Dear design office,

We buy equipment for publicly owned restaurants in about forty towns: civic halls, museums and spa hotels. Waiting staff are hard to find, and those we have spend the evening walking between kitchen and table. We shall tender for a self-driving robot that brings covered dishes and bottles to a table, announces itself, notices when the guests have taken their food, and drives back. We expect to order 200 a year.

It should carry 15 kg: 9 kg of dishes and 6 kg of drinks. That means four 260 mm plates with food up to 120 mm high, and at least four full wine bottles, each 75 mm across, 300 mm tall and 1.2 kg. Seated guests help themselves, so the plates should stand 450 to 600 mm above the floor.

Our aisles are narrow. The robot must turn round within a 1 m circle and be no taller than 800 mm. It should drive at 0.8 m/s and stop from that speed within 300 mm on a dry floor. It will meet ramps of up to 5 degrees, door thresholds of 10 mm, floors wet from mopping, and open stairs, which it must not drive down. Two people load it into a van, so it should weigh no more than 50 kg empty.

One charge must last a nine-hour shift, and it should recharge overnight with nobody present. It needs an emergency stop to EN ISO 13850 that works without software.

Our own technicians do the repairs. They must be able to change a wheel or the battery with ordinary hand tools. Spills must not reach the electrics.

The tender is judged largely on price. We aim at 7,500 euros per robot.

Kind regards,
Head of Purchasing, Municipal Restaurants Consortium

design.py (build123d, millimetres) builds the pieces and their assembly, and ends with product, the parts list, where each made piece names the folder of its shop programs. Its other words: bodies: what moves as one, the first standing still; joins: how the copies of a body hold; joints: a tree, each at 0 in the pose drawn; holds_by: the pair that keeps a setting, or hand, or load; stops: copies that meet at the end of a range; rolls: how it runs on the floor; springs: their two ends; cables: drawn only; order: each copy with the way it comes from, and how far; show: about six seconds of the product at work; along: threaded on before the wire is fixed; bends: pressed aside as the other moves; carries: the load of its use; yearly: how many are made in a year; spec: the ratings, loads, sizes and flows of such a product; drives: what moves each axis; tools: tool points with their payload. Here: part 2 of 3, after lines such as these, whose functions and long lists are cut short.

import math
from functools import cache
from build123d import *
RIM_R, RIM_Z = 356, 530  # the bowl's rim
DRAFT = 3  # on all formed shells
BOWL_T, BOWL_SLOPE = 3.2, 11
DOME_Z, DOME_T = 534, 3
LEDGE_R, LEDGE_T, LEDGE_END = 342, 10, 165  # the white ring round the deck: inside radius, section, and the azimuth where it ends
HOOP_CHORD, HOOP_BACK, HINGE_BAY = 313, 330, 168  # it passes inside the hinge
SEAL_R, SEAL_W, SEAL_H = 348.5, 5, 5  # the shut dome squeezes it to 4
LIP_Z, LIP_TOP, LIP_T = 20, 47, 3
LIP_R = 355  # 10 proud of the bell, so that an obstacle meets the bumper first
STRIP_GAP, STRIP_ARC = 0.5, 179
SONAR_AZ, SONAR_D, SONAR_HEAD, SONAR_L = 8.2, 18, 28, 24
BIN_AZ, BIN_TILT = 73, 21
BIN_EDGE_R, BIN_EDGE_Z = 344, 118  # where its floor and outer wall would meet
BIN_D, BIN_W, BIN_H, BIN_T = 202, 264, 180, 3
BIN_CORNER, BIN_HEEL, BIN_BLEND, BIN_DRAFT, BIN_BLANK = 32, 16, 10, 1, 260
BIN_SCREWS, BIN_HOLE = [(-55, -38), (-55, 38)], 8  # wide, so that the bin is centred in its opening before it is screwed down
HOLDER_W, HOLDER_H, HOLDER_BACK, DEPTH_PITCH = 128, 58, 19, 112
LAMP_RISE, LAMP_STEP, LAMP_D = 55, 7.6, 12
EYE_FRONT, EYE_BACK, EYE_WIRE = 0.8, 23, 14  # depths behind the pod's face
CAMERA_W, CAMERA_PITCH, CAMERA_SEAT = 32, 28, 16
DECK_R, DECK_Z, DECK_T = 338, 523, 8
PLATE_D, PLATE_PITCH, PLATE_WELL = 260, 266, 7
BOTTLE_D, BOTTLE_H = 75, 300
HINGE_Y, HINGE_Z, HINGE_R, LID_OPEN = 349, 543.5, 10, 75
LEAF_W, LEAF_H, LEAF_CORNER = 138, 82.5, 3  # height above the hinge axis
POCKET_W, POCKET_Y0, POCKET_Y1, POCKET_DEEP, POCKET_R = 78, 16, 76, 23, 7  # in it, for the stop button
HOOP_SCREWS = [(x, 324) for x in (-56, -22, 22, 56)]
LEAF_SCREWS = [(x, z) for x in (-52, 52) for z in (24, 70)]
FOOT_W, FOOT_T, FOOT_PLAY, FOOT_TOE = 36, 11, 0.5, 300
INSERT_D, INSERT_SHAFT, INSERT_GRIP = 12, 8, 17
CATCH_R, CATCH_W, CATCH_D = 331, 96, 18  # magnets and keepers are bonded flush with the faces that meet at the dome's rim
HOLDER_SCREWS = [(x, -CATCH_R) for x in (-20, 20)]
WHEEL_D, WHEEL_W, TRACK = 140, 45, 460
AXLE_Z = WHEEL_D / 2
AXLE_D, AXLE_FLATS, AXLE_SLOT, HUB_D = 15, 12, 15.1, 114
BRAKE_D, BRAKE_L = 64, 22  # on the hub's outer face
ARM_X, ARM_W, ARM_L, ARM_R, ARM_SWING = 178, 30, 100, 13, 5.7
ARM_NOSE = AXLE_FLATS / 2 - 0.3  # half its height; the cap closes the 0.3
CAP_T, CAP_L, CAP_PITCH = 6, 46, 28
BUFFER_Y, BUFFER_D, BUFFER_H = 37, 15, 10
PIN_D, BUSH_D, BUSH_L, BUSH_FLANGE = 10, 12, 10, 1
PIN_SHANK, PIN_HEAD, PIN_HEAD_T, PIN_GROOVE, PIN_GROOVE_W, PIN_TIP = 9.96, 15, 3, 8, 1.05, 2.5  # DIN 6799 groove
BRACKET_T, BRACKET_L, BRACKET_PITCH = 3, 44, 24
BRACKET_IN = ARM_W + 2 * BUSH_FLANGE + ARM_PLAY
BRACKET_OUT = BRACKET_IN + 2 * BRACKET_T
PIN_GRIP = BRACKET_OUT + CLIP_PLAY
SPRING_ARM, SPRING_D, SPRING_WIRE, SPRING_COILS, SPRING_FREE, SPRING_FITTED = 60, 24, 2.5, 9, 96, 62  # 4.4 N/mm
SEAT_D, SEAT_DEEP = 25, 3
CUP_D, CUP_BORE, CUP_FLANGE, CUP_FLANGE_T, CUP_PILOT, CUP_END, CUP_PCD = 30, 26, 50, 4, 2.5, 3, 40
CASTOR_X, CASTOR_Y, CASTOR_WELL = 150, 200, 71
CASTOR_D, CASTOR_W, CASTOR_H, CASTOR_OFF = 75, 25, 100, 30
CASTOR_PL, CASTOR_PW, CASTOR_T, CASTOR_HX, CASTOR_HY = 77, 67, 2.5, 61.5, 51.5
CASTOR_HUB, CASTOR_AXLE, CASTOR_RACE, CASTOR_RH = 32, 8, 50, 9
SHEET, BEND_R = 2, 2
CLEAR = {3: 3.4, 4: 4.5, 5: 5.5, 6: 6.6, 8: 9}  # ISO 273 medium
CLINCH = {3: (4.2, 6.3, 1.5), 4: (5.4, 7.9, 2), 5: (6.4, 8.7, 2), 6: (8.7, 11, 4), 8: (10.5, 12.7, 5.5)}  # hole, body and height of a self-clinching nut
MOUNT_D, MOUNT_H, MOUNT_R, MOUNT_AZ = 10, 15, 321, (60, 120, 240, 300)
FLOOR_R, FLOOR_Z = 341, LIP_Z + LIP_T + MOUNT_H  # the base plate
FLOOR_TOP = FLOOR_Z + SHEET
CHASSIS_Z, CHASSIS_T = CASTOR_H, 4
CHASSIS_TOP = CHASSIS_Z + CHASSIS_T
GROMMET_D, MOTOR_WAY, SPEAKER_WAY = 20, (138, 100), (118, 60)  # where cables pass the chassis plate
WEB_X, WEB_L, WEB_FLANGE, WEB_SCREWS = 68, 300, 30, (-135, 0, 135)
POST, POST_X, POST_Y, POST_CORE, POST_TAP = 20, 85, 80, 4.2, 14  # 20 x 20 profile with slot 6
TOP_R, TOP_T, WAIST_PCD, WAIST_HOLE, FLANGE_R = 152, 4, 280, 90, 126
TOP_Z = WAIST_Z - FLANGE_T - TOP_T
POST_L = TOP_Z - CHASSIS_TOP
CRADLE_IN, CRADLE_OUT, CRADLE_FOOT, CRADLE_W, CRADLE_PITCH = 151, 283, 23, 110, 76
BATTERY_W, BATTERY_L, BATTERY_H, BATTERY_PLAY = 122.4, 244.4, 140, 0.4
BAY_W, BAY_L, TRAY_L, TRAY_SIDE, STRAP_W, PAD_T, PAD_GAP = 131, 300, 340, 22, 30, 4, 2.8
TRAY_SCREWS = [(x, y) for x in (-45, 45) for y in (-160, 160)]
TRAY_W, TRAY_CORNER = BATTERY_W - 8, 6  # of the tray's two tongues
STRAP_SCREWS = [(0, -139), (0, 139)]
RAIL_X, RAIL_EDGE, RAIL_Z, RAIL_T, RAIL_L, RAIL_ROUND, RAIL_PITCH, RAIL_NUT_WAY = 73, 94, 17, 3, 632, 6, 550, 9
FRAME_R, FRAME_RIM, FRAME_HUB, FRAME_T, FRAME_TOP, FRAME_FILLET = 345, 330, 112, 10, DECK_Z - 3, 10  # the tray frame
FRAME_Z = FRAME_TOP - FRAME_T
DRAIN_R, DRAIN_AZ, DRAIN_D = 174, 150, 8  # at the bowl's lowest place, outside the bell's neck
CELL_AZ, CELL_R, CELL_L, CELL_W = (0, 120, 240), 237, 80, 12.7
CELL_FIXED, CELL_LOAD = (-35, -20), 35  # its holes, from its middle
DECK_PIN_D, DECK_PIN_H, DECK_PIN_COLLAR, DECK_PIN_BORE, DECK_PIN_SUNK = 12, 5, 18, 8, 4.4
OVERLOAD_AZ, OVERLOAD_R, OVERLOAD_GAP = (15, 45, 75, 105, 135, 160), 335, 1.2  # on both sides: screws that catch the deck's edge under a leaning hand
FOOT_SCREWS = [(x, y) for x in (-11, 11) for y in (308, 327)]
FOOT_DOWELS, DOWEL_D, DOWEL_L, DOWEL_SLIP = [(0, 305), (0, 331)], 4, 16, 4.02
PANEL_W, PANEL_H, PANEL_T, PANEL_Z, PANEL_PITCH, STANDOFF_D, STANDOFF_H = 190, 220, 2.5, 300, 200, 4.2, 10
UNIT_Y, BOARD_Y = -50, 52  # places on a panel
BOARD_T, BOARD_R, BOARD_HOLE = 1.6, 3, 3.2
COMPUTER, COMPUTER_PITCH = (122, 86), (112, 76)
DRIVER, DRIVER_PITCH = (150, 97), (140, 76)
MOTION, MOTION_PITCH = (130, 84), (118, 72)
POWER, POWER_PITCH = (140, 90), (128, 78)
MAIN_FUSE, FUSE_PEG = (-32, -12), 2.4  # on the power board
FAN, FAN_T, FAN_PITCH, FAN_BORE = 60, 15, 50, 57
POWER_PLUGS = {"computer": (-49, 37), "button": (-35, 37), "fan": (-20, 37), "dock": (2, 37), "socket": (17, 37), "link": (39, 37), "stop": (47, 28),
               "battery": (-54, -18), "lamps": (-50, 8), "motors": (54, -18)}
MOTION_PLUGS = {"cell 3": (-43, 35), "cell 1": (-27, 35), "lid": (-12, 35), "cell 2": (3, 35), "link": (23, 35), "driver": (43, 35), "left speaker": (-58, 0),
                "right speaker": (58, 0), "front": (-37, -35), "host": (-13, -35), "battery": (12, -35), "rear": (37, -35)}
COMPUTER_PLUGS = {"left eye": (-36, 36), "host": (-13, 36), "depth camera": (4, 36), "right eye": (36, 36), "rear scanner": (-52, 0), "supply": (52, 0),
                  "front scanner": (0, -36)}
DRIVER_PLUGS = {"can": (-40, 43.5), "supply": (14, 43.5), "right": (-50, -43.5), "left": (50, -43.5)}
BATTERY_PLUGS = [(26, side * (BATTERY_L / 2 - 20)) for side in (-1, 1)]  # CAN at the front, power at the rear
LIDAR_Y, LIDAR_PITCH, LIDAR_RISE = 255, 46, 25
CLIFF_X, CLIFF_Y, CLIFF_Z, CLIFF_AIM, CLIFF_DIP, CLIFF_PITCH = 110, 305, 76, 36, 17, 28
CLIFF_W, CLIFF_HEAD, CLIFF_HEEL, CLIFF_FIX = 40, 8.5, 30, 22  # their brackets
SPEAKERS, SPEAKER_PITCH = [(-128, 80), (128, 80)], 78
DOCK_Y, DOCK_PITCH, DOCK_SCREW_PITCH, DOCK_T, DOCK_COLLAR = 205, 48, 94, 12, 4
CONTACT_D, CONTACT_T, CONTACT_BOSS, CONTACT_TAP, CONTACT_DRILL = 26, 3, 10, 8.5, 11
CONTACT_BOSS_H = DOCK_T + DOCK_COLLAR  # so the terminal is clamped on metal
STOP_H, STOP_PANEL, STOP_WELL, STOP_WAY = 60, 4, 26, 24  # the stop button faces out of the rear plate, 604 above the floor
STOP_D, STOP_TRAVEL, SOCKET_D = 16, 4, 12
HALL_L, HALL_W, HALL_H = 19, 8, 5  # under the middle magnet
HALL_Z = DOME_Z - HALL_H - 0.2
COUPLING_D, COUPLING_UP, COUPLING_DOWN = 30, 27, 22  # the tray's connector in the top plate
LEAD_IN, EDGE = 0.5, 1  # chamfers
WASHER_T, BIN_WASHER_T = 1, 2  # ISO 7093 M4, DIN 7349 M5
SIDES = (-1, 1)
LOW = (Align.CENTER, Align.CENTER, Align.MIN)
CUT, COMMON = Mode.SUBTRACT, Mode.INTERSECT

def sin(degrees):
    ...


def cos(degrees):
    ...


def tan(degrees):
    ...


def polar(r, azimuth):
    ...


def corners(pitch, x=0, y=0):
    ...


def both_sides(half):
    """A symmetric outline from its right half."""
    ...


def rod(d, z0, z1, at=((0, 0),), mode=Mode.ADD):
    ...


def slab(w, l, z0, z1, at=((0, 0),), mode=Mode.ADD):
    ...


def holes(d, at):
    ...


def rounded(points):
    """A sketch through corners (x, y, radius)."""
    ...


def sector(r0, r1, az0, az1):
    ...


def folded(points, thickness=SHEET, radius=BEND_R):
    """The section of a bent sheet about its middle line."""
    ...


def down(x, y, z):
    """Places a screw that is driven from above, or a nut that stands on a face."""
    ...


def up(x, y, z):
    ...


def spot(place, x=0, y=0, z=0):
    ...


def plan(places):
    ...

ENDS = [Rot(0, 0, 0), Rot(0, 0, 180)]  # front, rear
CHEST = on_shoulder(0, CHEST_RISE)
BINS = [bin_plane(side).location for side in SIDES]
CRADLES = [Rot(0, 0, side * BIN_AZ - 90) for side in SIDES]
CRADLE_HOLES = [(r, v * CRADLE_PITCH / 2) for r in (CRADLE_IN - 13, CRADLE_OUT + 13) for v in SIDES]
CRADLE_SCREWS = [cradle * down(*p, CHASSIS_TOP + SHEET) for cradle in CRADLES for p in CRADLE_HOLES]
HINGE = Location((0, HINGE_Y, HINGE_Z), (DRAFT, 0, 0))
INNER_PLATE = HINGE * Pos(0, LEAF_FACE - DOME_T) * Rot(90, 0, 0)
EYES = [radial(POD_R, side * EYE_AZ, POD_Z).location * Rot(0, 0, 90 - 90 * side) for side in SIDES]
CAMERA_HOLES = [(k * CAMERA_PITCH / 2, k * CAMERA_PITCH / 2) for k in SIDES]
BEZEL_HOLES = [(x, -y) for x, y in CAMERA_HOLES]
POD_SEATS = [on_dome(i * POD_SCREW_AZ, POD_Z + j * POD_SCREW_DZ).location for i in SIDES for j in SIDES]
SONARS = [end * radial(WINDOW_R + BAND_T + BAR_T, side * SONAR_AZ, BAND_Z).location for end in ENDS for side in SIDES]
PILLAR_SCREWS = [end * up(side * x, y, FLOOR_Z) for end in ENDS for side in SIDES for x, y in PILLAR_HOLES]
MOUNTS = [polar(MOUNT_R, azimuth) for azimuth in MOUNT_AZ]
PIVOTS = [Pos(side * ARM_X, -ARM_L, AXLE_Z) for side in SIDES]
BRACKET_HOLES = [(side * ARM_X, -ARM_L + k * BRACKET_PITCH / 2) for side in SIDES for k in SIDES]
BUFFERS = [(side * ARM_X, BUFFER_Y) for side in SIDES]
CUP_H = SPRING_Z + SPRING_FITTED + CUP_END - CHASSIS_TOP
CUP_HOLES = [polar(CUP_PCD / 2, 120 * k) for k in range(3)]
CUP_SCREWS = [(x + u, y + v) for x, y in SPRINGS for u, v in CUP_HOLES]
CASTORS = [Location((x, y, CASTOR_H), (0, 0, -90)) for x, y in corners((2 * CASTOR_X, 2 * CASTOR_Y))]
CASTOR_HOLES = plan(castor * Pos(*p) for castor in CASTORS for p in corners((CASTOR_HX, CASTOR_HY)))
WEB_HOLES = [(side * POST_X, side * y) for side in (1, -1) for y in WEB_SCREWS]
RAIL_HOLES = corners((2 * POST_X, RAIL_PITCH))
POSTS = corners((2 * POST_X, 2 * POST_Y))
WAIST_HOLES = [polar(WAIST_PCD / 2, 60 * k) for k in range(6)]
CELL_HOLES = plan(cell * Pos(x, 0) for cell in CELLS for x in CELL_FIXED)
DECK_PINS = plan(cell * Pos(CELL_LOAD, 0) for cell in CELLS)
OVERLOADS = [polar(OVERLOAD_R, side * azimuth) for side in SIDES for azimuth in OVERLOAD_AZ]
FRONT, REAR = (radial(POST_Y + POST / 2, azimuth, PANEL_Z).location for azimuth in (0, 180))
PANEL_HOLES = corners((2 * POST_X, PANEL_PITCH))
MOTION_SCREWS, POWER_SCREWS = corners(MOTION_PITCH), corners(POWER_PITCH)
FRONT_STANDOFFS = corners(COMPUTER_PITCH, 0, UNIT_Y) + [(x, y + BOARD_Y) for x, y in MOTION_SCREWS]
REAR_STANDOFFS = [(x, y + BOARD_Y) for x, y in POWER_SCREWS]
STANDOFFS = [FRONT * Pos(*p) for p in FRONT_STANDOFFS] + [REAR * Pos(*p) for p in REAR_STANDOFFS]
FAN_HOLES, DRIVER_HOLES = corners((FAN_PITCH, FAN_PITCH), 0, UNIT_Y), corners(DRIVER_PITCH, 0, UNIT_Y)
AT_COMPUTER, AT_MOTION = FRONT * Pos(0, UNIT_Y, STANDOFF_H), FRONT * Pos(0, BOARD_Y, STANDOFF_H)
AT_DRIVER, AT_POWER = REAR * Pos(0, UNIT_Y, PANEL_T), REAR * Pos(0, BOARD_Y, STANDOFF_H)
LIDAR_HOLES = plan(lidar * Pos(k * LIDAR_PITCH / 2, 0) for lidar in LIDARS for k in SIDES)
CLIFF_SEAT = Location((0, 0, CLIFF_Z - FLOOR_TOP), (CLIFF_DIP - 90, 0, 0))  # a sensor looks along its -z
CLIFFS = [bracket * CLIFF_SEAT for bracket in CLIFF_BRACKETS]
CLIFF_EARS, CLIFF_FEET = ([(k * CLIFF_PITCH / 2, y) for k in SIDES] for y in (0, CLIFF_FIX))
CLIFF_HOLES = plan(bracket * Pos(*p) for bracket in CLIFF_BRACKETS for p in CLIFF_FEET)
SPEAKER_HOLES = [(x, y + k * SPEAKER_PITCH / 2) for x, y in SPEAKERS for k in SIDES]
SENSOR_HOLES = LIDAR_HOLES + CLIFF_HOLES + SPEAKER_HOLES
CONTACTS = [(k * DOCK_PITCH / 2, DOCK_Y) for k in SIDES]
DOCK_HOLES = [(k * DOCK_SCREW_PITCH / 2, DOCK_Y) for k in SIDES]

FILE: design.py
@cache
def make_web():
    """A channel between base plate and chassis plate"""
    high, x, half = CHASSIS_Z - FLOOR_TOP, POST_X - WEB_X, SHEET / 2
    with BuildPart() as web:
        with BuildSketch(Plane.XZ):
            add(folded([(WEB_FLANGE, half), (half, half), (half, high - half), (WEB_FLANGE, high - half)]))
        extrude(amount=WEB_L / 2, both=True)
        rod(CLINCH[5][0], 0, high, [(x, y) for y in WEB_SCREWS], CUT)
        rod(CLEAR[5], 0, high, [(x, k * POST_Y) for k in SIDES], CUT)
        rod(10, 0, SHEET, [(x, k * POST_Y) for k in SIDES], CUT)  # a key reaches the post screws here
        with BuildSketch(Plane.YZ):
            with Locations((0, high / 2)):
                with GridLocations(90, 0, 3, 1):
                    SlotOverall(60, 24)
        extrude(amount=SHEET, mode=CUT)
    return web.part


@cache
def post_section():
    slot = [(10, -9.5), (10, -3.1), (8.2, -3.1), (8.2, -5.5), (6.6, -5.5), (3.9, -2.8)]
    side = slot + [(x, -y) for x, y in reversed(slot)]
    return [(x * cos(a) - y * sin(a), x * sin(a) + y * cos(a)) for a in (0, 90, 180, 270) for x, y in side]


@cache
def make_post():
    with BuildPart() as post:
        with BuildSketch():
            Polygon(*post_section(), align=None)
            Circle(POST_CORE / 2, mode=CUT)
        extrude(amount=POST_L)
        rod(5, 0, POST_TAP, mode=CUT)
        rod(5, POST_L - POST_TAP, POST_L, mode=CUT)
    return post.part


@cache
def make_top_plate():
    with BuildPart() as plate:
        with BuildSketch():
            Circle(TOP_R)
            Circle(COUPLING_D / 2 + 0.2, mode=CUT)
            holes(40, [polar(75, azimuth) for azimuth in (0, 90, 180, 270)])
            holes(CLEAR[5], POSTS)
            holes(CLINCH[5][0], WAIST_HOLES)
        extrude(amount=TOP_T)
    return plate.part


@cache
def make_bin_cradle():
    """A sloping seat on two legs, so that the bell carries no bottles; x runs outward"""
    seat = lambda r: (r, BIN_EDGE_Z + (BIN_EDGE_R - r) * tan(BIN_TILT) - SHEET / 2 / cos(BIN_TILT))
    foot = CHASSIS_TOP + SHEET / 2
    with BuildPart() as cradle:
        with BuildSketch(Plane.XZ):
            add(folded([(CRADLE_IN - CRADLE_FOOT, foot), (CRADLE_IN, foot), seat(CRADLE_IN), seat(CRADLE_OUT), (CRADLE_OUT, foot), (CRADLE_OUT + CRADLE_FOOT, foot)]))
        extrude(amount=CRADLE_W / 2, both=True)
        rod(CLEAR[4], CHASSIS_TOP, CHASSIS_TOP + SHEET, CRADLE_HOLES, CUT)
        with BuildSketch(Plane(CRADLES[1].inverse() * BINS[1])):
            with Locations(*BIN_SCREWS):
                Circle(CLINCH[5][0] / 2)
            with Locations((-10, 0)):
                RectangleRounded(54, 70, 10)
        extrude(amount=-SHEET, mode=CUT)
    return cradle.part


@cache
def make_battery_tray():
    """Closes the battery bay from below, and comes down with the pack once that is unplugged through a bin's opening"""
    x = (BATTERY_W + SHEET) / 2 + BATTERY_PLAY
    with BuildPart() as tray:
        with BuildSketch(Plane.XZ):
            add(folded([(-x, TRAY_SIDE), (-x, SHEET / 2), (x, SHEET / 2), (x, TRAY_SIDE)]))
        extrude(amount=BATTERY_L / 2, both=True)
        with BuildSketch():
            RectangleRounded(TRAY_W, TRAY_L, TRAY_CORNER)
        extrude(amount=SHEET)
        rod(CLEAR[5], 0, SHEET, TRAY_SCREWS, CUT)
        rod(CLINCH[5][0], 0, SHEET, STRAP_SCREWS, CUT)
    return tray.part


@cache
def make_battery_strap():
    leg, toe, top = (BATTERY_L + SHEET) / 2 + BATTERY_PLAY, BAY_L / 2 - 2, BATTERY_H + PAD_GAP + SHEET / 2
    with BuildPart() as strap:
        with BuildSketch(Plane.YZ):
            add(folded([(-toe, SHEET / 2), (-leg, SHEET / 2), (-leg, top), (leg, top), (leg, SHEET / 2), (toe, SHEET / 2)]))
        extrude(amount=STRAP_W / 2, both=True)
        rod(CLEAR[5], 0, SHEET, STRAP_SCREWS, CUT)
    return strap.part


@cache
def make_tip_rail():
    """Lies under the base plate and the webs; its two ends meet the floor before the robot can tip over"""
    with BuildPart() as rail:
        with BuildSketch(Plane.XZ):
            add(folded([(RAIL_X, RAIL_Z - FLOOR_Z), (RAIL_X, -RAIL_T / 2), (RAIL_EDGE, -RAIL_T / 2)], RAIL_T, RAIL_T))
        extrude(amount=RAIL_L / 2, both=True)
        fillet(rail.edges().filter_by(Axis.X).group_by(Axis.Z)[0], RAIL_ROUND)
        rod(2 * CASTOR_WELL, -RAIL_T, 0, plan(CASTORS), CUT)
        rod(CLEAR[5], -RAIL_T, 0, WEB_HOLES + RAIL_HOLES, CUT)
        rod(RAIL_NUT_WAY, -RAIL_T, 0, CLIFF_HOLES, CUT)  # round the cliff brackets' nuts
    return rail.part


@cache
def make_cliff_bracket():
    """Aims a cliff sensor at the floor ahead"""
    top = spot(CLIFF_SEAT, 0, -CLIFF_HEAD, -SHEET / 2)
    with BuildPart() as bracket:
        with BuildSketch(Plane.YZ):
            add(folded([(CLIFF_HEEL, SHEET / 2), (top.Y + (top.Z - SHEET / 2) * tan(CLIFF_DIP), SHEET / 2), (top.Y, top.Z)]))
        extrude(amount=CLIFF_W / 2, both=True)
        rod(CLEAR[3], 0, SHEET, CLIFF_FEET, CUT)
        with BuildSketch(Plane(CLIFF_SEAT)):
            RectangleRounded(16, 10, 2)
            with Locations(*CLIFF_EARS):
                Circle(CLINCH[3][0] / 2)
        extrude(amount=-SHEET, mode=CUT)
    return bracket.part


def panel(standoffs, nuts, vent):
    with BuildPart() as sheet:
        with BuildSketch():
            RectangleRounded(PANEL_W, PANEL_H, 5)
            holes(CLEAR[4], PANEL_HOLES)
            holes(STANDOFF_D, standoffs)
            holes(CLINCH[4][0], nuts)
            holes(FAN_BORE - 1, [(0, vent)])
        extrude(amount=PANEL_T)
    return sheet.part


@cache
def make_front_panel():
    """Braces the column; carries computer, fan and motion board"""
    return panel(FRONT_STANDOFFS, FAN_HOLES, UNIT_Y)


@cache
def make_rear_panel():
    """Braces the column; carries the power board and cools the motor driver"""
    return panel(REAR_STANDOFFS, DRIVER_HOLES, BOARD_Y)


def bare_board(size, screws, peg=None):
    with BuildPart() as board:
        with BuildSketch():
            RectangleRounded(*size, BOARD_R)
            holes(BOARD_HOLE, screws)
            if peg:
                holes(FUSE_PEG, [peg])
        extrude(amount=BOARD_T)
    return board.part


@cache
def make_power_board():
    return bare_board(POWER, POWER_SCREWS, MAIN_FUSE)


@cache
def make_motion_board():
    return bare_board(MOTION, MOTION_SCREWS)


@cache
def make_dock_block():
    """Insulates the two charging contacts from the base plate"""
    seats, screws = [(x, 0) for x, _ in CONTACTS], [(x, 0) for x, _ in DOCK_HOLES]
    with BuildPart() as block:
        with BuildSketch():
            RectangleRounded(DOCK_SCREW_PITCH + 16, CONTACT_D + 10, 8)
        extrude(amount=-DOCK_T)
        chamfer(block.edges().group_by(Axis.Z)[0], 3)
        rod(14.4, 0, DOCK_COLLAR, seats)
        rod(CONTACT_BOSS + 0.4, -DOCK_T, DOCK_COLLAR, seats, CUT)
        rod(2.8, -9, 0, screws, CUT)
    return block.part


@cache
def make_dock_contact():
    with BuildPart() as contact:
        rod(CONTACT_D, -CONTACT_T, 0)
        rod(CONTACT_BOSS, 0, CONTACT_BOSS_H)
        chamfer(contact.edges().group_by(Axis.Z)[0], EDGE)
        chamfer(contact.edges().group_by(Axis.Z)[-1], LEAD_IN)
        rod(4, CONTACT_BOSS_H - CONTACT_TAP, CONTACT_BOSS_H, mode=CUT)
        rod(3.3, CONTACT_BOSS_H - CONTACT_DRILL, CONTACT_BOSS_H, mode=CUT)
    return contact.part


# ---------------------------------------------------------------- suspension
@cache
def arm_outline():
    tip = ARM_L + BUFFER_Y + 10
    return rounded([(-ARM_R, ARM_R, 12), (-ARM_R, -ARM_R, 12), (18, -ARM_R, 12), (36, -ARM_NOSE, 12), (tip, -ARM_NOSE, 2), (tip, ARM_NOSE, 2), (ARM_L + 27, ARM_NOSE, 7), (ARM_L + 20, ARM_R, 3)])


CAP_HOLES = [(0, ARM_L + k * CAP_PITCH / 2) for k in SIDES]


@cache
def make_arm():
    """Pivots about x and clamps the hub motor's axle on its flats"""
    with BuildPart() as arm:
        with BuildSketch(Plane.YZ):
            add(arm_outline())
            Circle(BUSH_D / 2, mode=CUT)  # H7
        extrude(amount=ARM_W / 2, both=True)
        chamfer([e for e in arm.edges().filter_by(GeomType.CIRCLE) if e.is_closed], LEAD_IN)
        slab(ARM_W, AXLE_SLOT, -ARM_R, AXLE_FLATS / 2, [(0, ARM_L)], CUT)
        rod(6, -ARM_R, ARM_R, CAP_HOLES, CUT)
        rod(SEAT_D, ARM_R - SEAT_DEEP, ARM_R, [(0, SPRING_ARM)], CUT)
    return arm.part


@cache
def make_axle_cap():
    """Its two screws are tightened to 3 N m, which clamps the axle with 5 kN"""
    with BuildPart() as cap:
        with BuildSketch():
            RectangleRounded(ARM_W, CAP_L, 4)
            holes(CLEAR[6], [(0, y - ARM_L) for _, y in CAP_HOLES])
        extrude(amount=CAP_T)
    return cap.part


@cache
def make_pivot_bracket():
    """A fork under the chassis plate; the pin runs along x"""
    x, top = (BRACKET_IN + BRACKET_T) / 2, CHASSIS_Z - AXLE_Z
    with BuildPart() as bracket:
        with BuildSketch(Plane.XZ):
            add(folded([(-x, -ARM_R), (-x, top - BRACKET_T / 2), (x, top - BRACKET_T / 2), (x, -ARM_R)], BRACKET_T, BRACKET_T))
        extrude(amount=BRACKET_L / 2, both=True)
        fillet(bracket.edges().filter_by(Axis.X).group_by(Axis.Z)[0], 12)
        with Locations(Rot(0, 90, 0)):
            rod(PIN_D, -BRACKET_OUT, BRACKET_OUT, mode=CUT)  # H7, reamed in line
        rod(CLEAR[6], 0, top, [(0, k * BRACKET_PITCH / 2) for k in SIDES], CUT)
    return bracket.part


@cache
def make_pivot_pin():
    with BuildPart() as pin:
        rod(PIN_HEAD, 0, PIN_HEAD_T)
        rod(PIN_SHANK, -PIN_GRIP, 0)
        rod(PIN_GROOVE, -PIN_GRIP - PIN_GROOVE_W, -PIN_GRIP)
        rod(PIN_SHANK, -PIN_GRIP - PIN_GROOVE_W - PIN_TIP, -PIN_GRIP - PIN_GROOVE_W)
        chamfer(pin.edges().group_by(Axis.Z)[0], EDGE)
        chamfer(pin.edges().group_by(Axis.Z)[-1], LEAD_IN)
    return pin.part


@cache
def make_spring():
    with BuildPart() as spring:
        rod(SPRING_D, 0, SPRING_FITTED)
        rod(SPRING_D - 2 * SPRING_WIRE, 0, SPRING_FITTED, mode=CUT)
    return spring.part


@cache
def make_spring_cup():
    with BuildPart() as cup:
        rod(CUP_D, -CUP_PILOT, CUP_H)
        chamfer(cup.edges().group_by(Axis.Z)[-1], EDGE)
        chamfer(cup.edges().group_by(Axis.Z)[0], LEAD_IN)
        rod(CUP_FLANGE, 0, CUP_FLANGE_T)
        rod(CUP_BORE, -CUP_PILOT, CUP_H - CUP_END, mode=CUT)
        rod(CLEAR[4], 0, CUP_FLANGE_T, CUP_HOLES, CUT)
    return cup.part


# ---------------------------------------------------------------- bought: running gear
BEARING_Z, BEARING_D, BEARING_W = 15.5, 32, 9  # 6002-2RS


@cache
def make_hub_stator():
    """The fixed, hollow axle with its wound core and the brake's magnet body; z points outward"""
    shoulder = ARM_X + ARM_W / 2 - TRACK / 2
    with BuildPart() as stator:
        rod(AXLE_D, shoulder - ARM_W, WHEEL_W / 2 + 2)
        chamfer(stator.edges().group_by(Axis.Z)[0], 0.8)
        slab(AXLE_D, 4, shoulder - ARM_W, shoulder, [(0, k * (AXLE_FLATS / 2 + 2)) for k in SIDES], CUT)
        rod(22, shoulder, -WHEEL_W / 2 - 0.5)
        rod(BRAKE_D - 8, WHEEL_W / 2 + 1, WHEEL_W / 2 + BRAKE_L - 3.2)
        with BuildSketch():
            Circle(47)
            with PolarLocations(41, 27):
                Rectangle(14, 3, mode=CUT)
        extrude(amount=10, both=True)
        rod(8, shoulder - ARM_W, -12, mode=CUT)
    return stator.part


@cache
def make_hub_rotor():
    with BuildPart() as rotor:
        rod(HUB_D, -WHEEL_W / 2, WHEEL_W / 2)
        rod(BRAKE_D, 0, WHEEL_W / 2 + BRAKE_L)
        chamfer(rotor.edges().filter_by(GeomType.CIRCLE), 1.5)
        rod(BRAKE_D - 6, WHEEL_W / 2, WHEEL_W / 2 + BRAKE_L - 3, mode=CUT)
        rod(95.4, -15, 15, mode=CUT)
        rod(BEARING_D, -BEARING_Z - BEARING_W / 2, BEARING_Z + BEARING_W / 2, mode=CUT)
        rod(AXLE_D + 0.6, -WHEEL_W / 2, WHEEL_W / 2, mode=CUT)
        with BuildSketch(Plane.XY.offset(WHEEL_W / 2)):
            for k in range(6):
                add(sector(37, 50, 60 * k + 8, 60 * k + 52))
        extrude(amount=-3, mode=CUT)
    return rotor.part


@cache
def make_hub_bearing():
    with BuildPart() as bearing:
        rod(BEARING_D, -BEARING_W / 2, BEARING_W / 2)
        rod(AXLE_D + 0.06, -BEARING_W / 2, BEARING_W / 2, mode=CUT)
    return bearing.part


@cache
def make_tyre():
    with BuildPart() as tyre:
        rod(WHEEL_D, -WHEEL_W / 2, WHEEL_W / 2)
        fillet(tyre.edges().filter_by(GeomType.CIRCLE), 7)
        rod(HUB_D, -WHEEL_W / 2, WHEEL_W / 2, mode=CUT)
    return tyre.part


@cache
def make_castor_plate():
    floor = 2 * CASTOR_T + CASTOR_RH
    with BuildPart() as plate:
        slab(CASTOR_PL, CASTOR_PW, -CASTOR_T, 0)
        fillet(plate.edges().filter_by(Axis.Z), 6)
        rod(8.2, -CASTOR_T, 0, corners((CASTOR_HX, CASTOR_HY)), CUT)
        rod(0.8 * CASTOR_RACE, -CASTOR_T - CASTOR_RH / 2 + 0.1, -CASTOR_T)  # upper ball race
        rod(10, -floor - 0.2, -CASTOR_T)  # king pin, riveted under the fork
        rod(14, -floor - 2.6, -floor - 0.2)
    return plate.part


CASTOR_HUB_AT = Location((-CASTOR_OFF, 0, CASTOR_D / 2 - CASTOR_H), (90, 0, 0))


@cache
def make_castor_fork():
    top, leg, axle = -CASTOR_T - CASTOR_RH, (CASTOR_HUB + CASTOR_T) / 2, CASTOR_D / 2 - CASTOR_H
    with BuildPart() as fork:
        with BuildSketch(Plane.YZ):
            add(folded([(-leg, -CASTOR_H), (-leg, top - CASTOR_T / 2), (leg, top - CASTOR_T / 2), (leg, -CASTOR_H)], CASTOR_T, 1.5 * CASTOR_T))
        extrude(amount=CASTOR_D, both=True)
        with BuildSketch(Plane.XZ):
            add(rounded([(CASTOR_RACE / 2, top, 0), (-CASTOR_RACE / 2, top, 0), (-CASTOR_OFF - 14, axle - 10, 9), (-CASTOR_OFF + 4, axle - 10, 9), (CASTOR_RACE / 2, top - CASTOR_RH, 0)]))
        extrude(amount=CASTOR_D, both=True, mode=COMMON)
        rod(CASTOR_RACE, top, top + CASTOR_RH / 2)  # lower ball race
        rod(10.2, top - CASTOR_RH, top + CASTOR_RH, mode=CUT)
        with Locations(CASTOR_HUB_AT):
            rod(CASTOR_AXLE, -leg, leg)
            for side in SIDES:
                rod(13, *sorted((side * leg, side * (leg + 6))))
    return fork.part


@cache
def make_castor_wheel():
    with BuildPart() as wheel:
        with Locations(CASTOR_HUB_AT):
            rod(CASTOR_D, -CASTOR_W / 2, CASTOR_W / 2)
            fillet(wheel.edges().filter_by(GeomType.CIRCLE), 4)
            for side in SIDES:
                rod(0.66 * CASTOR_D, *sorted((side * 5, side * CASTOR_W)), mode=CUT)
            rod(18, 0.2 - CASTOR_HUB / 2, CASTOR_HUB / 2 - 0.2)
            rod(CASTOR_AXLE + 0.2, -CASTOR_HUB, CASTOR_HUB, mode=CUT)
    return wheel.part


@cache
def make_bush():
    with BuildPart() as bush:
        rod(BUSH_D, BUSH_FLANGE - BUSH_L, 0)
        chamfer(bush.edges().group_by(Axis.Z)[0], 0.5)
        rod(18, 0, BUSH_FLANGE)
        rod(PIN_D, -BUSH_L, BUSH_L, mode=CUT)
    return bush.part


@cache
def make_buffer():
    with BuildPart() as buffer:
        with Locations((0, 0, BUFFER_H / 2)):
            Cone(BUFFER_D / 2, 0.42 * BUFFER_D, BUFFER_H)
        rod(BUFFER_D - 2, 0, 1.2, mode=CUT)
    return buffer.part


@cache
def make_buffer_stud():
    with BuildPart() as stud:
        rod(BUFFER_D - 2, 0, 1.2)
        rod(4, -10, 0)
    return stud.part


@cache
def make_mount_plate():
    with BuildPart() as plate:
        rod(MOUNT_D - 0.6, 0, 1.5)
        rod(6.2, 0, 5.5)
        rod(4, 0, 4.5, mode=CUT)
    return plate.part


@cache
def make_mount_rubber():
    with BuildPart() as rubber:
        rod(MOUNT_D, 1.5, MOUNT_H - 1.5)
        rod(6.2, 0, 5.5, mode=CUT)
        rod(6.2, MOUNT_H - 5.5, MOUNT_H, mode=CUT)
    return rubber.part


# ---------------------------------------------------------------- bought: hinge and seal
KNUCKLE = (LEAF_W - FOOT_W) / 2 - FOOT_PLAY


@cache
def make_insert_body():
    with BuildPart() as body:
        rod(INSERT_D, -KNUCKLE, 0)
        chamfer(body.edges().group_by(Axis.Z)[0], 0.5)
        rod(INSERT_D + 2, 0, 0.4)
        rod(INSERT_SHAFT + 0.06, -KNUCKLE, -5, mode=CUT)
    return body.part


@cache
def make_insert_shaft():
    with BuildPart() as shaft:
        rod(INSERT_SHAFT, -KNUCKLE - FOOT_PLAY - INSERT_GRIP, -5.1)
        chamfer(shaft.edges().group_by(Axis.Z)[0], 0.5)
    return shaft.part


@cache
def make_seal():
    """A thin-walled tube with a flat back, drawn solid and at its free height"""
    inner, outer, top = SEAL_R - SEAL_W / 2, SEAL_R + SEAL_W / 2, RIM_Z + SEAL_H
    with BuildPart() as seal:
        with BuildSketch(Plane.XZ):
            add(rounded([(outer, RIM_Z, 0), (outer, top, 2), (inner, top, 2), (inner, RIM_Z, 0)]))
        revolve(axis=Axis.Z)
        slab(2 * outer * sin(LEDGE_END) + 2, 60, RIM_Z, top, [(0, HINGE_Y)], CUT)  # the dishes' steam leaves here, under the hinge
    return seal.part


@cache
def make_drain_plug():
    with BuildPart() as plug:
        rod(DRAIN_D + 6, -2, 0)
        fillet(plug.edges().group_by(Axis.Z)[0], 1)
        rod(DRAIN_D, 0, BOWL_T + 0.2)
        with Locations((0, 0, BOWL_T + 0.2)):
            Cone(DRAIN_D / 2 + 0.6, DRAIN_D / 2 - 0.6, 2, align=LOW)
    return plug.part


@cache
def make_cable_clip():
    with BuildPart() as clip:
        slab(16, 9, 0, 1)
        slab(6, 5.2, 0, 5.6)
        slab(6, 3.2, 1, 4.6, mode=CUT)
        slab(6, 1.8, 1, 5.6, mode=CUT)
    return clip.part


@cache
def make_grommet():
    with BuildPart() as grommet:
        rod(GROMMET_D + 5, CHASSIS_T, CHASSIS_T + 2)
        fillet(grommet.edges().filter_by(GeomType.CIRCLE), 0.8)
        with Locations((0, 0, -2)):
            Cone(GROMMET_D / 2 - 0.5, GROMMET_D / 2 + 0.7, 2, align=LOW)
        rod(GROMMET_D, 0, CHASSIS_T)
        rod(6, -2, CHASSIS_T + 2, mode=CUT)
    return grommet.part


@cache
def make_bumper_strip():
    inside = lambda z: LIP_R - LIP_T - 0.05 - (LIP_TOP - z) * tan(DRAFT)
    low, high = FLOOR_Z - 6, FLOOR_TOP + 6
    with BuildPart() as strip:
        with BuildSketch(Plane((0, 0, 0), (*polar(1, -STRIP_ARC / 2), 0), (*polar(1, -STRIP_ARC / 2 - 90), 0))):
            Polygon((FLOOR_R + STRIP_GAP, low), (inside(low), low), (inside(high), high), (FLOOR_R + STRIP_GAP, high), align=None)
        revolve(axis=Axis.Z, revolution_arc=STRIP_ARC)
    return strip.part


# ---------------------------------------------------------------- bought: electrics
@cache
def make_battery():
    with BuildPart() as battery:
        slab(BATTERY_W, BATTERY_L, 0, BATTERY_H)
        fillet(battery.edges(), 4)
        slab(18, 24, BATTERY_H, BATTERY_H + 10, BATTERY_PLUGS)  # keyed sockets
    return battery.part


@cache
def make_pad():
    with BuildPart() as pad:
        slab(STRAP_W - 2, 200, 0, PAD_T)
    return pad.part


@cache
def make_computer():
    with BuildPart() as computer:
        add(bare_board(COMPUTER, corners(COMPUTER_PITCH)))
        slab(70, 44, BOARD_T, 7)
        slab(2, 44, 7, 22, [(-34 + 6.8 * k, 0) for k in range(11)])
        slab(15, 8, BOARD_T, 11, COMPUTER_PLUGS.values())
    return computer.part


@cache
def make_driver():
    with BuildPart() as driver:
        slab(*DRIVER, 0, 3)
        rod(CLEAR[4], 0, 3, corners(DRIVER_PITCH), CUT)
        slab(DRIVER[0] - 22, DRIVER[1] - 20, 3, 24)
        slab(3, DRIVER[1] - 20, 24, 31, [(-60 + 10 * k, 0) for k in range(13)])
        slab(20, 10, 3, 20, DRIVER_PLUGS.values())
    return driver.part


@cache
def make_fan():
    with BuildPart() as fan:
        with BuildSketch():
            RectangleRounded(FAN, FAN, 4)
            Circle(FAN_BORE / 2, mode=CUT)
            holes(4.3, corners((FAN_PITCH, FAN_PITCH)))
        extrude(amount=FAN_T)
        rod(26, 0, FAN_T - 0.5)
        with PolarLocations(21, 3):
            Box(17, 3, 2, align=LOW)
        with Locations((0, 0, 8.5)):
            with PolarLocations(19, 7):
                Box(15, 13, 1, rotation=(40, 0, 0))
    return fan.part


@cache
def make_lidar():
    """Its infrared beam sweeps 26 above its foot, over the ultrasonic sensors; window and sensor bar let it through."""
    ears = [(k * LIDAR_PITCH / 2, 0) for k in SIDES]
    with BuildPart() as lidar:
        slab(38, 38, 0, 20)
        fillet(lidar.edges().filter_by(Axis.Z), 6)
        slab(LIDAR_PITCH + 8, 9, 0, 3)
        rod(CLEAR[3], 0, 3, ears, CUT)
        rod(35, 20, 33)
        fillet(lidar.edges().group_by(Axis.Z)[-1], 2)
    return lidar.part


@cache
def make_cliff_sensor():
    with BuildPart() as sensor:
        slab(CLIFF_PITCH + 8, 13, 0, 2)
        slab(20, 13, 0, 10)
        rod(CLEAR[3], 0, 2, CLIFF_EARS, CUT)
        rod(5, 0, 1, [(-4, 0), (4, 0)], CUT)
    return sensor.part


@cache
def make_speaker():
    with BuildPart() as speaker:
        slab(31, 70, 0, 17)
        fillet(speaker.edges().filter_by(Axis.Z), 4)
        slab(10, SPEAKER_PITCH + 8, 0, 2)
        rod(CLEAR[3], 0, 2, [(0, k * SPEAKER_PITCH / 2) for k in SIDES], CUT)
        with BuildSketch():
            SlotOverall(56, 24, rotation=90)
        extrude(amount=3, mode=CUT)
    return speaker.part


@cache
def make_sonar():
    with BuildPart() as sonar:
        rod(SONAR_HEAD, 0, 1.5)
        chamfer(sonar.edges().group_by(Axis.Z)[-1], 0.8)
        rod(SONAR_D, -SONAR_L, 0)
        rod(SONAR_D - 2, 0.3, 2, mode=CUT)
    return sonar.part


@cache
def make_load_cell():
    with BuildPart() as cell:
        slab(CELL_L, CELL_W, 0, CELL_W)
        rod(5, 0, CELL_W, [(x, 0) for x in CELL_FIXED], CUT)
        rod(4, 0, CELL_W, [(CELL_LOAD, 0)], CUT)
        with Locations(Location((0, 0, CELL_W / 2), (90, 0, 0))):
            rod(8.5, -CELL_W, CELL_W, [(-3.5, 0), (3.5, 0)], CUT)
    return cell.part

@cache
def make_camera():
    with BuildPart() as camera:
        slab(CAMERA_W, CAMERA_W, 0, BOARD_T)
        fillet(camera.edges().filter_by(Axis.Z), 2)
        rod(2.4, 0, BOARD_T, corners((CAMERA_PITCH, CAMERA_PITCH)), CUT)
        slab(16, 16, BOARD_T, 5)
        rod(14, 5, 12)
    return camera.part


@cache
def make_depth_camera():
    """Looks forward and up through the chest lens, at chair seats and table tops."""
    with BuildPart() as camera:
        with BuildSketch(Plane.XY.offset(-14)):
            SlotOverall(90, 25)
        extrude(amount=25)
        slab(DEPTH_PITCH + 8, 12, -BOARD_T, 0)
        rod(3.2, -BOARD_T, 0, [(k * DEPTH_PITCH / 2, 0) for k in SIDES], CUT)
        rod(10, 10, 11, [(x, 0) for x in (-32, -11, 11, 32)], CUT)
    return camera.part


@cache
def make_waist_socket():
    with BuildPart() as socket:
        rod(COUPLING_D + 8, 0, 3)
        rod(COUPLING_D, -12, 0)
        rod(COUPLING_D - 4, -COUPLING_DOWN, -12)
        rod(COUPLING_D - 3, 3, 13)
    return socket.part


@cache
def make_waist_plug():
    with BuildPart() as plug:
        rod(COUPLING_D + 6, 3, COUPLING_UP)
        chamfer(plug.edges().group_by(Axis.Z)[-1], 4)
        rod(COUPLING_D - 3, 3, 13, mode=CUT)
    return plug.part


@cache
def make_hall_switch():
    with BuildPart() as switch:
        slab(HALL_L, HALL_W, 0, HALL_H)
    return switch.part


@cache
def make_disc(d, thickness):
    with BuildPart() as disc:
        rod(d, 0, thickness)
    return disc.part


@cache
def make_lamp():
    with BuildPart() as lamp:
        rod(LAMP_D + 2, 0, 3)
        fillet(lamp.edges().group_by(Axis.Z)[-1], 2.5)
        rod(LAMP_D, -24, 0)
    return lamp.part


@cache
def make_stop_body():
    with BuildPart() as body:
        rod(20, 0, 5)
        rod(STOP_D, -9.5, 0)
        rod(13.4, -5, 5, mode=CUT)
        slab(11, 11, -28, -9.5)
        slab(2.8, 0.5, -33, -28, corners((6, 8)))
    return body.part


@cache
def make_stop_head():
    with BuildPart() as head:
        rod(30, 13, 27)
        fillet(head.edges().group_by(Axis.Z)[-1], 7)
        rod(13.2, STOP_TRAVEL - 5, 13)
    return head.part


@cache
def make_power_button():
    with BuildPart() as button:
        rod(18, 0, 2)
        chamfer(button.edges().group_by(Axis.Z)[-1], 0.8)
        rod(12, 2, 2.3)
        rod(STOP_D, -15, 0)
        rod(STOP_D - 2, -26, -15)
        slab(0.5, 2.8, -32, -26, [(-4, 0), (4, 0)])
    return button.part


@cache
def make_socket():
    with BuildPart() as socket:
        rod(13.8, 0, 2)
        rod(SOCKET_D, -14, 0)
        rod(6.3, -8, 2, mode=CUT)
        rod(2.45, -8, 1)
        slab(2.2, 0.4, -18.5, -14, [(0, 0), (0, 4)])
    return socket.part


# ---------------------------------------------------------------- bought: fasteners
HEADS = {"ISO4762": {4: (7, 4), 5: (8.5, 5), 6: (10, 6)}, "ISO7380": {4: (7.6, 2.2), 5: (9.5, 2.75)}, "ISO7045": {3: (5.6, 2.4)},
         "TAPPING": {2.2: (4.2, 1.8), 2.9: (5.5, 2.4), 3.5: (6.6, 2.9)}, "ISO10642": {4: (8.96, 2.48), 5: (11.2, 3.1)}, "ISO4017": {8: (13, 5.3)}, "ISO4026": {5: (5, 5)}}


@cache
def make_screw(name):
    kind, size = name.split()
    d, length = map(float, size.lstrip("M").split("x"))
    head, high = HEADS[kind][d]
    top = 0 if kind in ("ISO10642", "ISO4026") else high
    with BuildPart() as screw:
        if kind == "ISO10642":
            with Locations((0, 0, -high)):
                Cone(d / 2, head / 2, high, align=LOW)
        elif kind == "ISO4017":
            with BuildSketch():
                RegularPolygon(head / 2, 6, major_radius=False)
            extrude(amount=high)
        elif kind != "ISO4026":
            rod(head, 0, high)
            fillet(screw.edges().group_by(Axis.Z)[-1], high * (0.1 if kind == "ISO4762" else 0.7))
        rod(d, -length, 0)
        chamfer(screw.edges().group_by(Axis.Z)[0], d * (0.35 if kind == "TAPPING" else 0.1))
        if kind != "ISO4017":
            with BuildSketch(Plane.XY.offset(top)):
                if kind in ("ISO7045", "TAPPING"):
                    Rectangle(0.5 * head, 0.12 * head)
                    Rectangle(0.12 * head, 0.5 * head)
                else:
                    RegularPolygon(d * {"ISO4762": 0.4, "ISO4026": 0.25}.get(kind, 0.3), 6, major_radius=False)
            extrude(amount=-0.55 * high, mode=CUT)
    return screw.part


@cache
def make_dowel():
    with BuildPart() as dowel:
        rod(DOWEL_D, 0, DOWEL_L)
        chamfer(dowel.edges().filter_by(GeomType.CIRCLE), 0.4)
    return dowel.part


@cache
def make_nut(d, flats, high):
    with BuildPart() as nut:
        with BuildSketch():
            RegularPolygon(flats / 2, 6, major_radius=False, rotation=30)
            Circle(d / 2, mode=CUT)
        extrude(amount=high)
    return nut.part


@cache
def make_clinch_nut(d):
    shank, body, high = CLINCH[d]
    with BuildPart() as nut:
        rod(body, 0, high)
        rod(shank, -0.9, 0)
        rod(d, -0.9, high, mode=CUT)
    return nut.part


@cache
def make_ring(bore, outside, high):
    with BuildPart() as ring:
        rod(outside, 0, high)
        rod(bore, 0, high, mode=CUT)
    return ring.part


@cache
def make_clip():
    with BuildPart() as clip:
        add(make_ring(PIN_GROOVE, 16, 1))
        slab(8, 0.85 * PIN_GROOVE, 0, 1, [(4, 0)], CUT)
    return clip.part


@cache
def make_riser():
    with BuildPart() as riser:
        with BuildSketch():
            RegularPolygon(2.75, 6, major_radius=False)
        extrude(amount=LIDAR_RISE)
        rod(3, -6, 0)
        rod(3, LIDAR_RISE - 7, LIDAR_RISE, mode=CUT)
    return riser.part


@cache
def make_slot_nut():
    half = [(2.9, -0.4, 0), (2.9, -1.8, 0), (5, -1.8, 0), (5, -3.4, 0), (3.4, -5, 0)]
    with BuildPart() as nut:
        with BuildSketch(Plane.XZ):
            add(rounded(both_sides(half)))
        extrude(amount=5, both=True)
        rod(4, -6, 0, mode=CUT)
    return nut.part


# ---------------------------------------------------------------- what it carries
@cache
def make_dish():
    r = PLATE_D / 2
    with BuildPart() as dish:
        with BuildSketch(Plane.XZ):
            add(rounded([(0, 3.5, 0), (68, 3.5, 0), (69, 0, 0), (74, 0, 0), (76, 3.5, 0), (92, 3.5, 30), (r, 14, 1), (r, 17, 1), (91, PLATE_WELL, 30), (0, PLATE_WELL, 0)]))
        revolve(axis=Axis.Z)
    return dish.part


@cache
def make_bottle():
    r = BOTTLE_D / 2
    with BuildPart() as bottle:
        with BuildSketch(Plane.XZ):
            add(rounded([(0, 0, 0), (r, 0, BIN_HEEL - BIN_T), (r, 200, 40), (14.5, 228, 22), (13.5, BOTTLE_H - 14, 0), (15, BOTTLE_H - 13, 0), (15, BOTTLE_H, 2), (0, BOTTLE_H, 0)]))
        revolve(axis=Axis.Z)
    return bottle.part


def egg(length, girth):
    with BuildPart() as body:
        with BuildSketch():
            with BuildLine():
                EllipticalCenterArc((0, 0), length / 2, girth / 2, start_angle=0, arc_size=180)
                Line((-length / 2, 0), (length / 2, 0))
            make_face()
        revolve(axis=Axis.X)
    return body.part


@cache
def make_roast():
    with BuildPart() as roast:
        add(Pos(0, 0, 38) * Rot(-90, 0, 0) * egg(150, 108))
        for side in SIDES:
            leg = Location((30, side * 42, 46), (0, -25, -side * 12))
            add(leg * egg(92, 50))
            add(leg * Pos(58, 0, 0) * egg(60, 16))
            add(leg * Pos(82, 0, 0) * egg(18, 20))
            add(Location((-28, side * 48, 22), (0, 8, side * 14)) * egg(72, 30))
        slab(400, 400, 0, 200, mode=COMMON)
    return roast.part


# ---------------------------------------------------------------- fasteners in their places
# Machine screws are bought with a locking patch.
SCREWS = {
    "Post screw": ("ISO4762 M5x16", [up(*p, CHASSIS_Z - SHEET) for p in POSTS]),
    "Web screw": ("ISO7380 M5x10", [down(*p, CHASSIS_TOP) for p in WEB_HOLES]),
    "Base screw": ("ISO7380 M5x10", [up(*p, FLOOR_Z - RAIL_T) for p in WEB_HOLES + RAIL_HOLES]),
    "Castor bolt": ("ISO4017 M8x16", [up(*p, CHASSIS_Z - CASTOR_T) for p in CASTOR_HOLES]),
    "Bracket screw": ("ISO4762 M6x12", [up(*p, CHASSIS_Z - BRACKET_T) for p in BRACKET_HOLES]),
    "Cap screw": ("ISO4762 M6x20", [pivot * up(*p, -AXLE_FLATS / 2 - CAP_T) for pivot in PIVOTS for p in CAP_HOLES]),
    "Cup screw": ("ISO4762 M4x8", [down(*p, CHASSIS_TOP + CUP_FLANGE_T) for p in CUP_SCREWS]),
    "Cradle screw": ("ISO7380 M4x6", CRADLE_SCREWS),
    "Bin screw": ("ISO7380 M5x10", [place * down(*p, BIN_T + BIN_WASHER_T) for place in BINS for p in BIN_SCREWS]),
    "Tray screw": ("ISO7380 M5x10", [up(*p, FLOOR_Z - SHEET) for p in TRAY_SCREWS]),
    "Strap screw": ("ISO7380 M5x8", [down(*p, FLOOR_TOP) for p in STRAP_SCREWS]),
    "Pillar screw": ("TAPPING 3.5x13", PILLAR_SCREWS),
    "Mount screw": ("ISO7380 M4x6", [down(*p, FLOOR_TOP) for p in MOUNTS]),
    "Lip screw": ("ISO7380 M4x8", [up(*p, LIP_Z - WASHER_T) for p in MOUNTS]),
    "Scanner screw": ("ISO7045 M3x8", [down(*p, FLOOR_TOP + LIDAR_RISE + 3) for p in LIDAR_HOLES]),
    "Sensor screw": ("ISO7045 M3x6", [down(*p, FLOOR_TOP + 2) for p in CLIFF_HOLES + SPEAKER_HOLES]),
    "Cliff screw": ("ISO7045 M3x6", [sensor * down(*p, 2) for sensor in CLIFFS for p in CLIFF_EARS]),
    "Dock screw": ("TAPPING 3.5x9.5", [down(*p, FLOOR_TOP) for p in DOCK_HOLES]),
    "Terminal screw": ("ISO7380 M4x8", [down(*p, FLOOR_Z + DOCK_COLLAR + WASHER_T) for p in CONTACTS]),
    "Panel screw": ("ISO7380 M4x8", [side * down(*p, PANEL_T) for side in (FRONT, REAR) for p in PANEL_HOLES]),
    "Board screw": ("ISO7045 M3x6", [place * Pos(0, 0, STANDOFF_H + BOARD_T) for place in STANDOFFS]),
    "Fan screw": ("ISO4762 M4x20", [FRONT * up(*p, -FAN_T) for p in FAN_HOLES]),
    "Driver screw": ("ISO7380 M4x8", [REAR * down(*p, PANEL_T + 3) for p in DRIVER_HOLES]),
    "Top screw": ("ISO7380 M5x16", [down(*p, TOP_Z + TOP_T) for p in POSTS]),
    "Depth camera screw": ("TAPPING 2.9x9.5", [CHEST.location * up(k * DEPTH_PITCH / 2, 0, -HOLDER_BACK - BOARD_T) for k in SIDES]),
    "Waist screw": ("ISO10642 M5x60", [down(*p, FRAME_TOP) for p in WAIST_HOLES]),
    "Cell screw": ("ISO10642 M5x20", [down(*p, FRAME_TOP) for p in CELL_HOLES]),
    "Pin screw": ("ISO4762 M4x20", [down(*p, DECK_Z + DECK_PIN_H - DECK_PIN_SUNK) for p in DECK_PINS]),
    "Overload screw": ("ISO4026 M5x10", [down(*p, DECK_Z - OVERLOAD_GAP) for p in OVERLOADS]),
    "Foot screw": ("ISO10642 M5x20", [down(*p, FRAME_TOP + FOOT_T) for p in FOOT_SCREWS]),
    "Holder screw": ("ISO10642 M4x20", [down(*p, DOME_Z - 1) for p in HOLDER_SCREWS]),
    "Hoop screw": ("ISO10642 M4x16", [up(*p, DOME_Z) for p in HOOP_SCREWS]),
    "Leaf screw": ("ISO10642 M4x25", [HINGE * Location((x, HINGE_R, z), (-90, 0, 0)) for x, z in LEAF_SCREWS]),
    "Pod screw": ("TAPPING 3.5x13", [seat * up(0, 0, -DOME_T) for seat in POD_SEATS]),
    "Camera screw": ("TAPPING 2.2x6.5", [eye * down(*p, BOARD_T - CAMERA_SEAT) for eye in EYES for p in CAMERA_HOLES]),
    "Bezel screw": ("TAPPING 2.2x6.5", [eye * up(*p, -EYE_BACK - 2) for eye in EYES for p in BEZEL_HOLES]),
}
WASHERS = {"Bin washer": ("Bin screw", 5, BIN_WASHER_T), "Lip washer": ("Lip screw", 4, WASHER_T), "Terminal washer": ("Terminal screw", 4, WASHER_T)}
CLINCHED = {
    "Upper web nut": (5, [up(*p, CHASSIS_Z - SHEET) for p in WEB_HOLES]),
    "Lower web nut": (5, [down(*p, FLOOR_TOP + SHEET) for p in WEB_HOLES]),
    "Bracket nut": (6, [down(*p, CHASSIS_TOP) for p in BRACKET_HOLES]),
    "Castor nut": (8, [down(*p, CHASSIS_TOP) for p in CASTOR_HOLES]),
    "Cliff nut": (3, [sensor * up(*p, -SHEET) for sensor in CLIFFS for p in CLIFF_EARS]),
    "Tray nut": (5, [down(*p, FLOOR_TOP) for p in TRAY_SCREWS]),
    "Rail nut": (5, [down(*p, FLOOR_TOP) for p in RAIL_HOLES]),
    "Sensor nut": (3, [up(*p, FLOOR_Z) for p in SENSOR_HOLES]),
    "Buffer nut": (4, [up(*p, FLOOR_Z) for p in BUFFERS]),
    "Strap nut": (5, [up(*p, FLOOR_Z - SHEET) for p in STRAP_SCREWS]),
    "Cradle nut": (5, [place * up(*p, -SHEET) for place in BINS for p in BIN_SCREWS]),
    "Fan nut": (4, [FRONT * down(*p, PANEL_T) for p in FAN_HOLES]),
    "Driver nut": (4, [REAR * up(*p, 0) for p in DRIVER_HOLES]),
    "Waist nut": (5, [up(*p, TOP_Z) for p in WAIST_HOLES]),
}


def screws(name):
    size, places = SCREWS[name]
    return [place * make_screw(size) for place in places]


def washers(name):
    screw, d, thickness = WASHERS[name]
    return [place * Pos(0, 0, -thickness) * make_ring(d + 0.3, 3 * d, thickness) for place in SCREWS[screw][1]]


def clinched(name):
    size, places = CLINCHED[name]
    return [place * make_clinch_nut(size) for place in places]


# ---------------------------------------------------------------- words for the product sheet
WHITE, BLACK, FRAME_PAINT, DECK_PAINT = "#f4f4f1 paint", "black plastic", "dark grey paint", "#b8641c paint"
ABOVE, BELOW = [0, 0, 1], [0, 0, -1]
STEEL, STRONG_STEEL, ALLOY, SHEET_ALLOY = "mild steel S235", "structural steel S355", "aluminium 6061-T6", "aluminium 5052-H32"
HUB_MOTOR = "brushless hub motor 24 V 150 W, 140 x 45 solid tyre, Hall sensors, 1024 line encoder and 4 N m power-off brake"
CASTOR = "swivel castor, top plate 77 x 67, 75 x 25 polyurethane, 75 kg"
BUFFER, MOUNT = "rubber bump stop 15 x 10 on an M4 x 10 stud", "rubber bobbin 10 x 15, 40 Shore, M4 female at both ends"
TORQUE_INSERT = "asymmetric torque hinge insert 12 x 68, knurled both ends, 8 N m closing and 4 N m opening, one of each hand"
STOP_BUTTON = "latching mushroom emergency stop switch, 16 mm hole, 2 NC 3 A"
HANDS = ("left", "right")  # as seen from the front


def made(folder, material, finish):
    return {"folder": folder, "material": material, "finish": finish}


def bought(name, material, finish, grams, *threads, **more):
    return {"bought": name, "material": material, "finish": finish, "grams": grams, **({"threads": list(threads)} if threads else {}), **more}


def thread(male, d, pitch, z0, z1, x=0):
    return {"male": male, "d": d, "pitch": pitch, "from": [x, 0, z0], "to": [x, 0, z1]}


def copies(name, *numbers):
    return [f"{name}-{n}" for n in numbers]


def run(first, count):
    return range(first, first + count)


def point(place, x=0, y=0, z=0):
    return [round(v, 3) for v in spot(place, x, y, z)]


def heading(place, x=0, y=0, z=1):
    return [round(v, 6) for v in spot(place, x, y, z) - place.position]


def put(names, way=None, travel=0):
    return {"put": [names] if isinstance(names, str) else names, **({"from": way, "travel": travel} if way else {})}


def fit(name, places, travel, numbers=None):
    """Copies that come along their own axes; those from one side share a step."""
    sides = {}
    for n in numbers or run(1, len(places)):
        sides.setdefault(tuple(heading(places[n - 1])), []).append(f"{name}-{n}")
    return [put(names, list(way), travel) for way, names in sides.items()]


def drive(name, travel=30, numbers=None):
    return fit(name, SCREWS[name][1], travel, numbers)


def lay(washer, travel=30):
    return fit(washer, SCREWS[WASHERS[washer][0]][1], travel)


def clinch(name, numbers=None):
    return fit(name, CLINCHED[name][1], 8, numbers)


def built(name, steps, way, travel):
    return [{"group": name, "steps": steps}, put("@" + name, way, travel)]


def motor(n):
    return [f"Hub stator-{n}", f"Hub rotor-{n}", f"Tyre-{n}", *copies("Hub bearing", 2 * n - 1, 2 * n)]


def web_steps(n):
    own = run(3 * n - 2, 3)
    return built(f"web {n}", [put(f"Web-{n}"), *clinch("Upper web nut", own), *clinch("Lower web nut", own)], BELOW, 80)


def arm_steps(n):
    return built(f"arm {n}", [
        put(f"Arm-{n}"), put(f"Bush-{2 * n - 1}", [-1, 0, 0], 15), put(f"Bush-{2 * n}", [1, 0, 0], 15),
        put(motor(n), BELOW, 40), put(f"Axle cap-{n}", BELOW, 20), *drive("Cap screw", 30, run(2 * n - 1, 2)),
    ], BELOW, 160)


def window_steps(n, window):
    own = run(2 * n - 1, 2)
    nuts = [place * Rot(180, 0, 0) for place in SONARS]
    return built(f"window {n}", [
        put(window), put(f"Sensor bar-{n}", heading(ENDS[n - 1], 0, -1, 0), 30),
        *fit("Ultrasonic sensor", SONARS, 40, own), *fit("Ultrasonic sensor nut", nuts, 30, own),
    ], ABOVE, 80)


def cliff_steps(n):
    own = run(2 * n - 1, 2)
    return built(f"cliff {n}", [
        put(f"Cliff bracket-{n}"), *clinch("Cliff nut", own), put(f"Cliff sensor-{n}", heading(CLIFFS[n - 1]), 20), *drive("Cliff screw", 30, own),
    ], ABOVE, 30)


def eye_steps(n):
    out = heading(EYES[n - 1])
    return built(f"eye {n}", [
        put(f"Eye bezel-{n}"), put(f"Camera-{n}", out, 30), *drive("Camera screw", 30, run(2 * n - 1, 2)), put(f"Eye window-{n}", out, 10),
    ], out, 40)


def in_panel(names, nut, place):
    return [put(names, heading(place), 50), put(nut, heading(place, z=-1), 40)]


# ---------------------------------------------------------------- harness
UNITS = {"power": (AT_POWER, POWER_PLUGS, BOARD_T + 7), "motion": (AT_MOTION, MOTION_PLUGS, BOARD_T + 6),
         "computer": (AT_COMPUTER, COMPUTER_PLUGS, 11), "driver": (AT_DRIVER, DRIVER_PLUGS, 20)}
LOW_RUN, SIDE_RUN, DROP_Y, WAIST_RUN, TRAY_RUN = 112, 104, 205, 8, FRAME_Z - CELL_W / 2  # where the cables are tied


def lead(d, colour, *way):
    """A cable along straights with round corners. A body's name says what the corners after it are tied to."""
    spots, body = [], "chassis"
    for step in way:
        if isinstance(step, str):
            body = step
        else:
            spots.append((body, Vector(step)))
    runs = [(b - a).normalized() for (_, a), (_, b) in zip(spots, spots[1:])]
    through = [(*spots[0], runs[0])]
    for (body, corner), before, after in zip(spots[1:], runs, runs[1:]):
        reach = max(3.6 * d * tan(before.get_angle(after) / 2), 2)
        through += [(body, corner - before * reach, before), (body, corner + after * reach, after)]
    through.append((*spots[-1], runs[-1]))
    return {"d": d, "finish": f"{colour} rubber", "through": [[body, [round(v, 2) for v in at], [round(v, 4) for v in way]] for body, at, way in through]}


def twin(d, *way, apart=(0.6, 0.6, 0.6)):
    """A red and a black wire side by side."""
    return [lead(d, colour, *[Vector(step) + Vector(apart) * (side * d) for step in way]) for side, colour in zip(SIDES, ("black", "red"))]


def plug(unit, name, out, beside=0):
    """A plug's mouth, and the corner that stands off it at y = out."""
    place, plugs, high = UNITS[unit]
    mouth = spot(place, *plugs[name], high) + Vector(beside, 0, 0)
    return [mouth, Vector(mouth.X, out, mouth.Z)]


def over_panel(unit, name, level):
    start = plug(unit, name, 126 if unit == "power" else -126)
    return [*start, (start[1].X, start[1].Y, level)]


LANES = {"cell 1": -20, "lid": 30, "cell 2": 85, "right eye": 130, "stop": 175, "left eye": -140, "cell 3": -85}  # azimuths in the waist connector


def to_waist(name, level):
    """Up into the socket under the top plate."""
    return [(*polar(WAIST_RUN, LANES[name]), z) for z in (level, TOP_Z + TOP_T - COUPLING_DOWN)]


def from_waist(name):
    """Out of the plug in the bowl."""
    return [(*polar(WAIST_RUN, LANES[name]), z) for z in (TOP_Z + TOP_T + COUPLING_UP, FRAME_Z + 4)]


def cell_leads(n, cell):
    past_spacer = [spot(cell, r - CELL_R, aside, CELL_W / 2) for r, aside in ((95, -16), (152, -16), (182, 0), (CELL_R - CELL_L / 2, 0))]
    return [lead(3, "grey", *over_panel("motion", f"cell {n}", 426), *to_waist(f"cell {n}", 426)), lead(3, "grey", *from_waist(f"cell {n}"), *past_spacer)]


def lid_leads():
    return [lead(2.5, "grey", *over_panel("motion", "lid", 436), *to_waist("lid", 436)),
            lead(2.5, "grey", *from_waist("lid"), (24, -90, TRAY_RUN), (24, -285, TRAY_RUN), (0, -308, FRAME_Z - 4), (0, -CATCH_R, FRAME_Z + 1), (0, -CATCH_R, HALL_Z))]


def stop_leads():
    x, y = POCKET_W / 2 - 5, HOOP_BACK + 5
    return [lead(4, "yellow", *over_panel("power", "stop", 431), *to_waist("stop", 431)),
            lead(4, "yellow", *from_waist("stop"), (20, 90, TRAY_RUN), (70, 290, TRAY_RUN), (x, y, DOME_Z - 1),
                 "dome", spot(INNER_PLATE, x, 20, 10), spot(INNER_PLATE, x, STOP_H, 17), spot(INNER_PLATE, 4.4, STOP_H, 17))]


def flank_leads(d, name, place, deep):
    return twin(d, *plug("power", name, 150), spot(place, z=-deep - 30), spot(place, z=-deep))
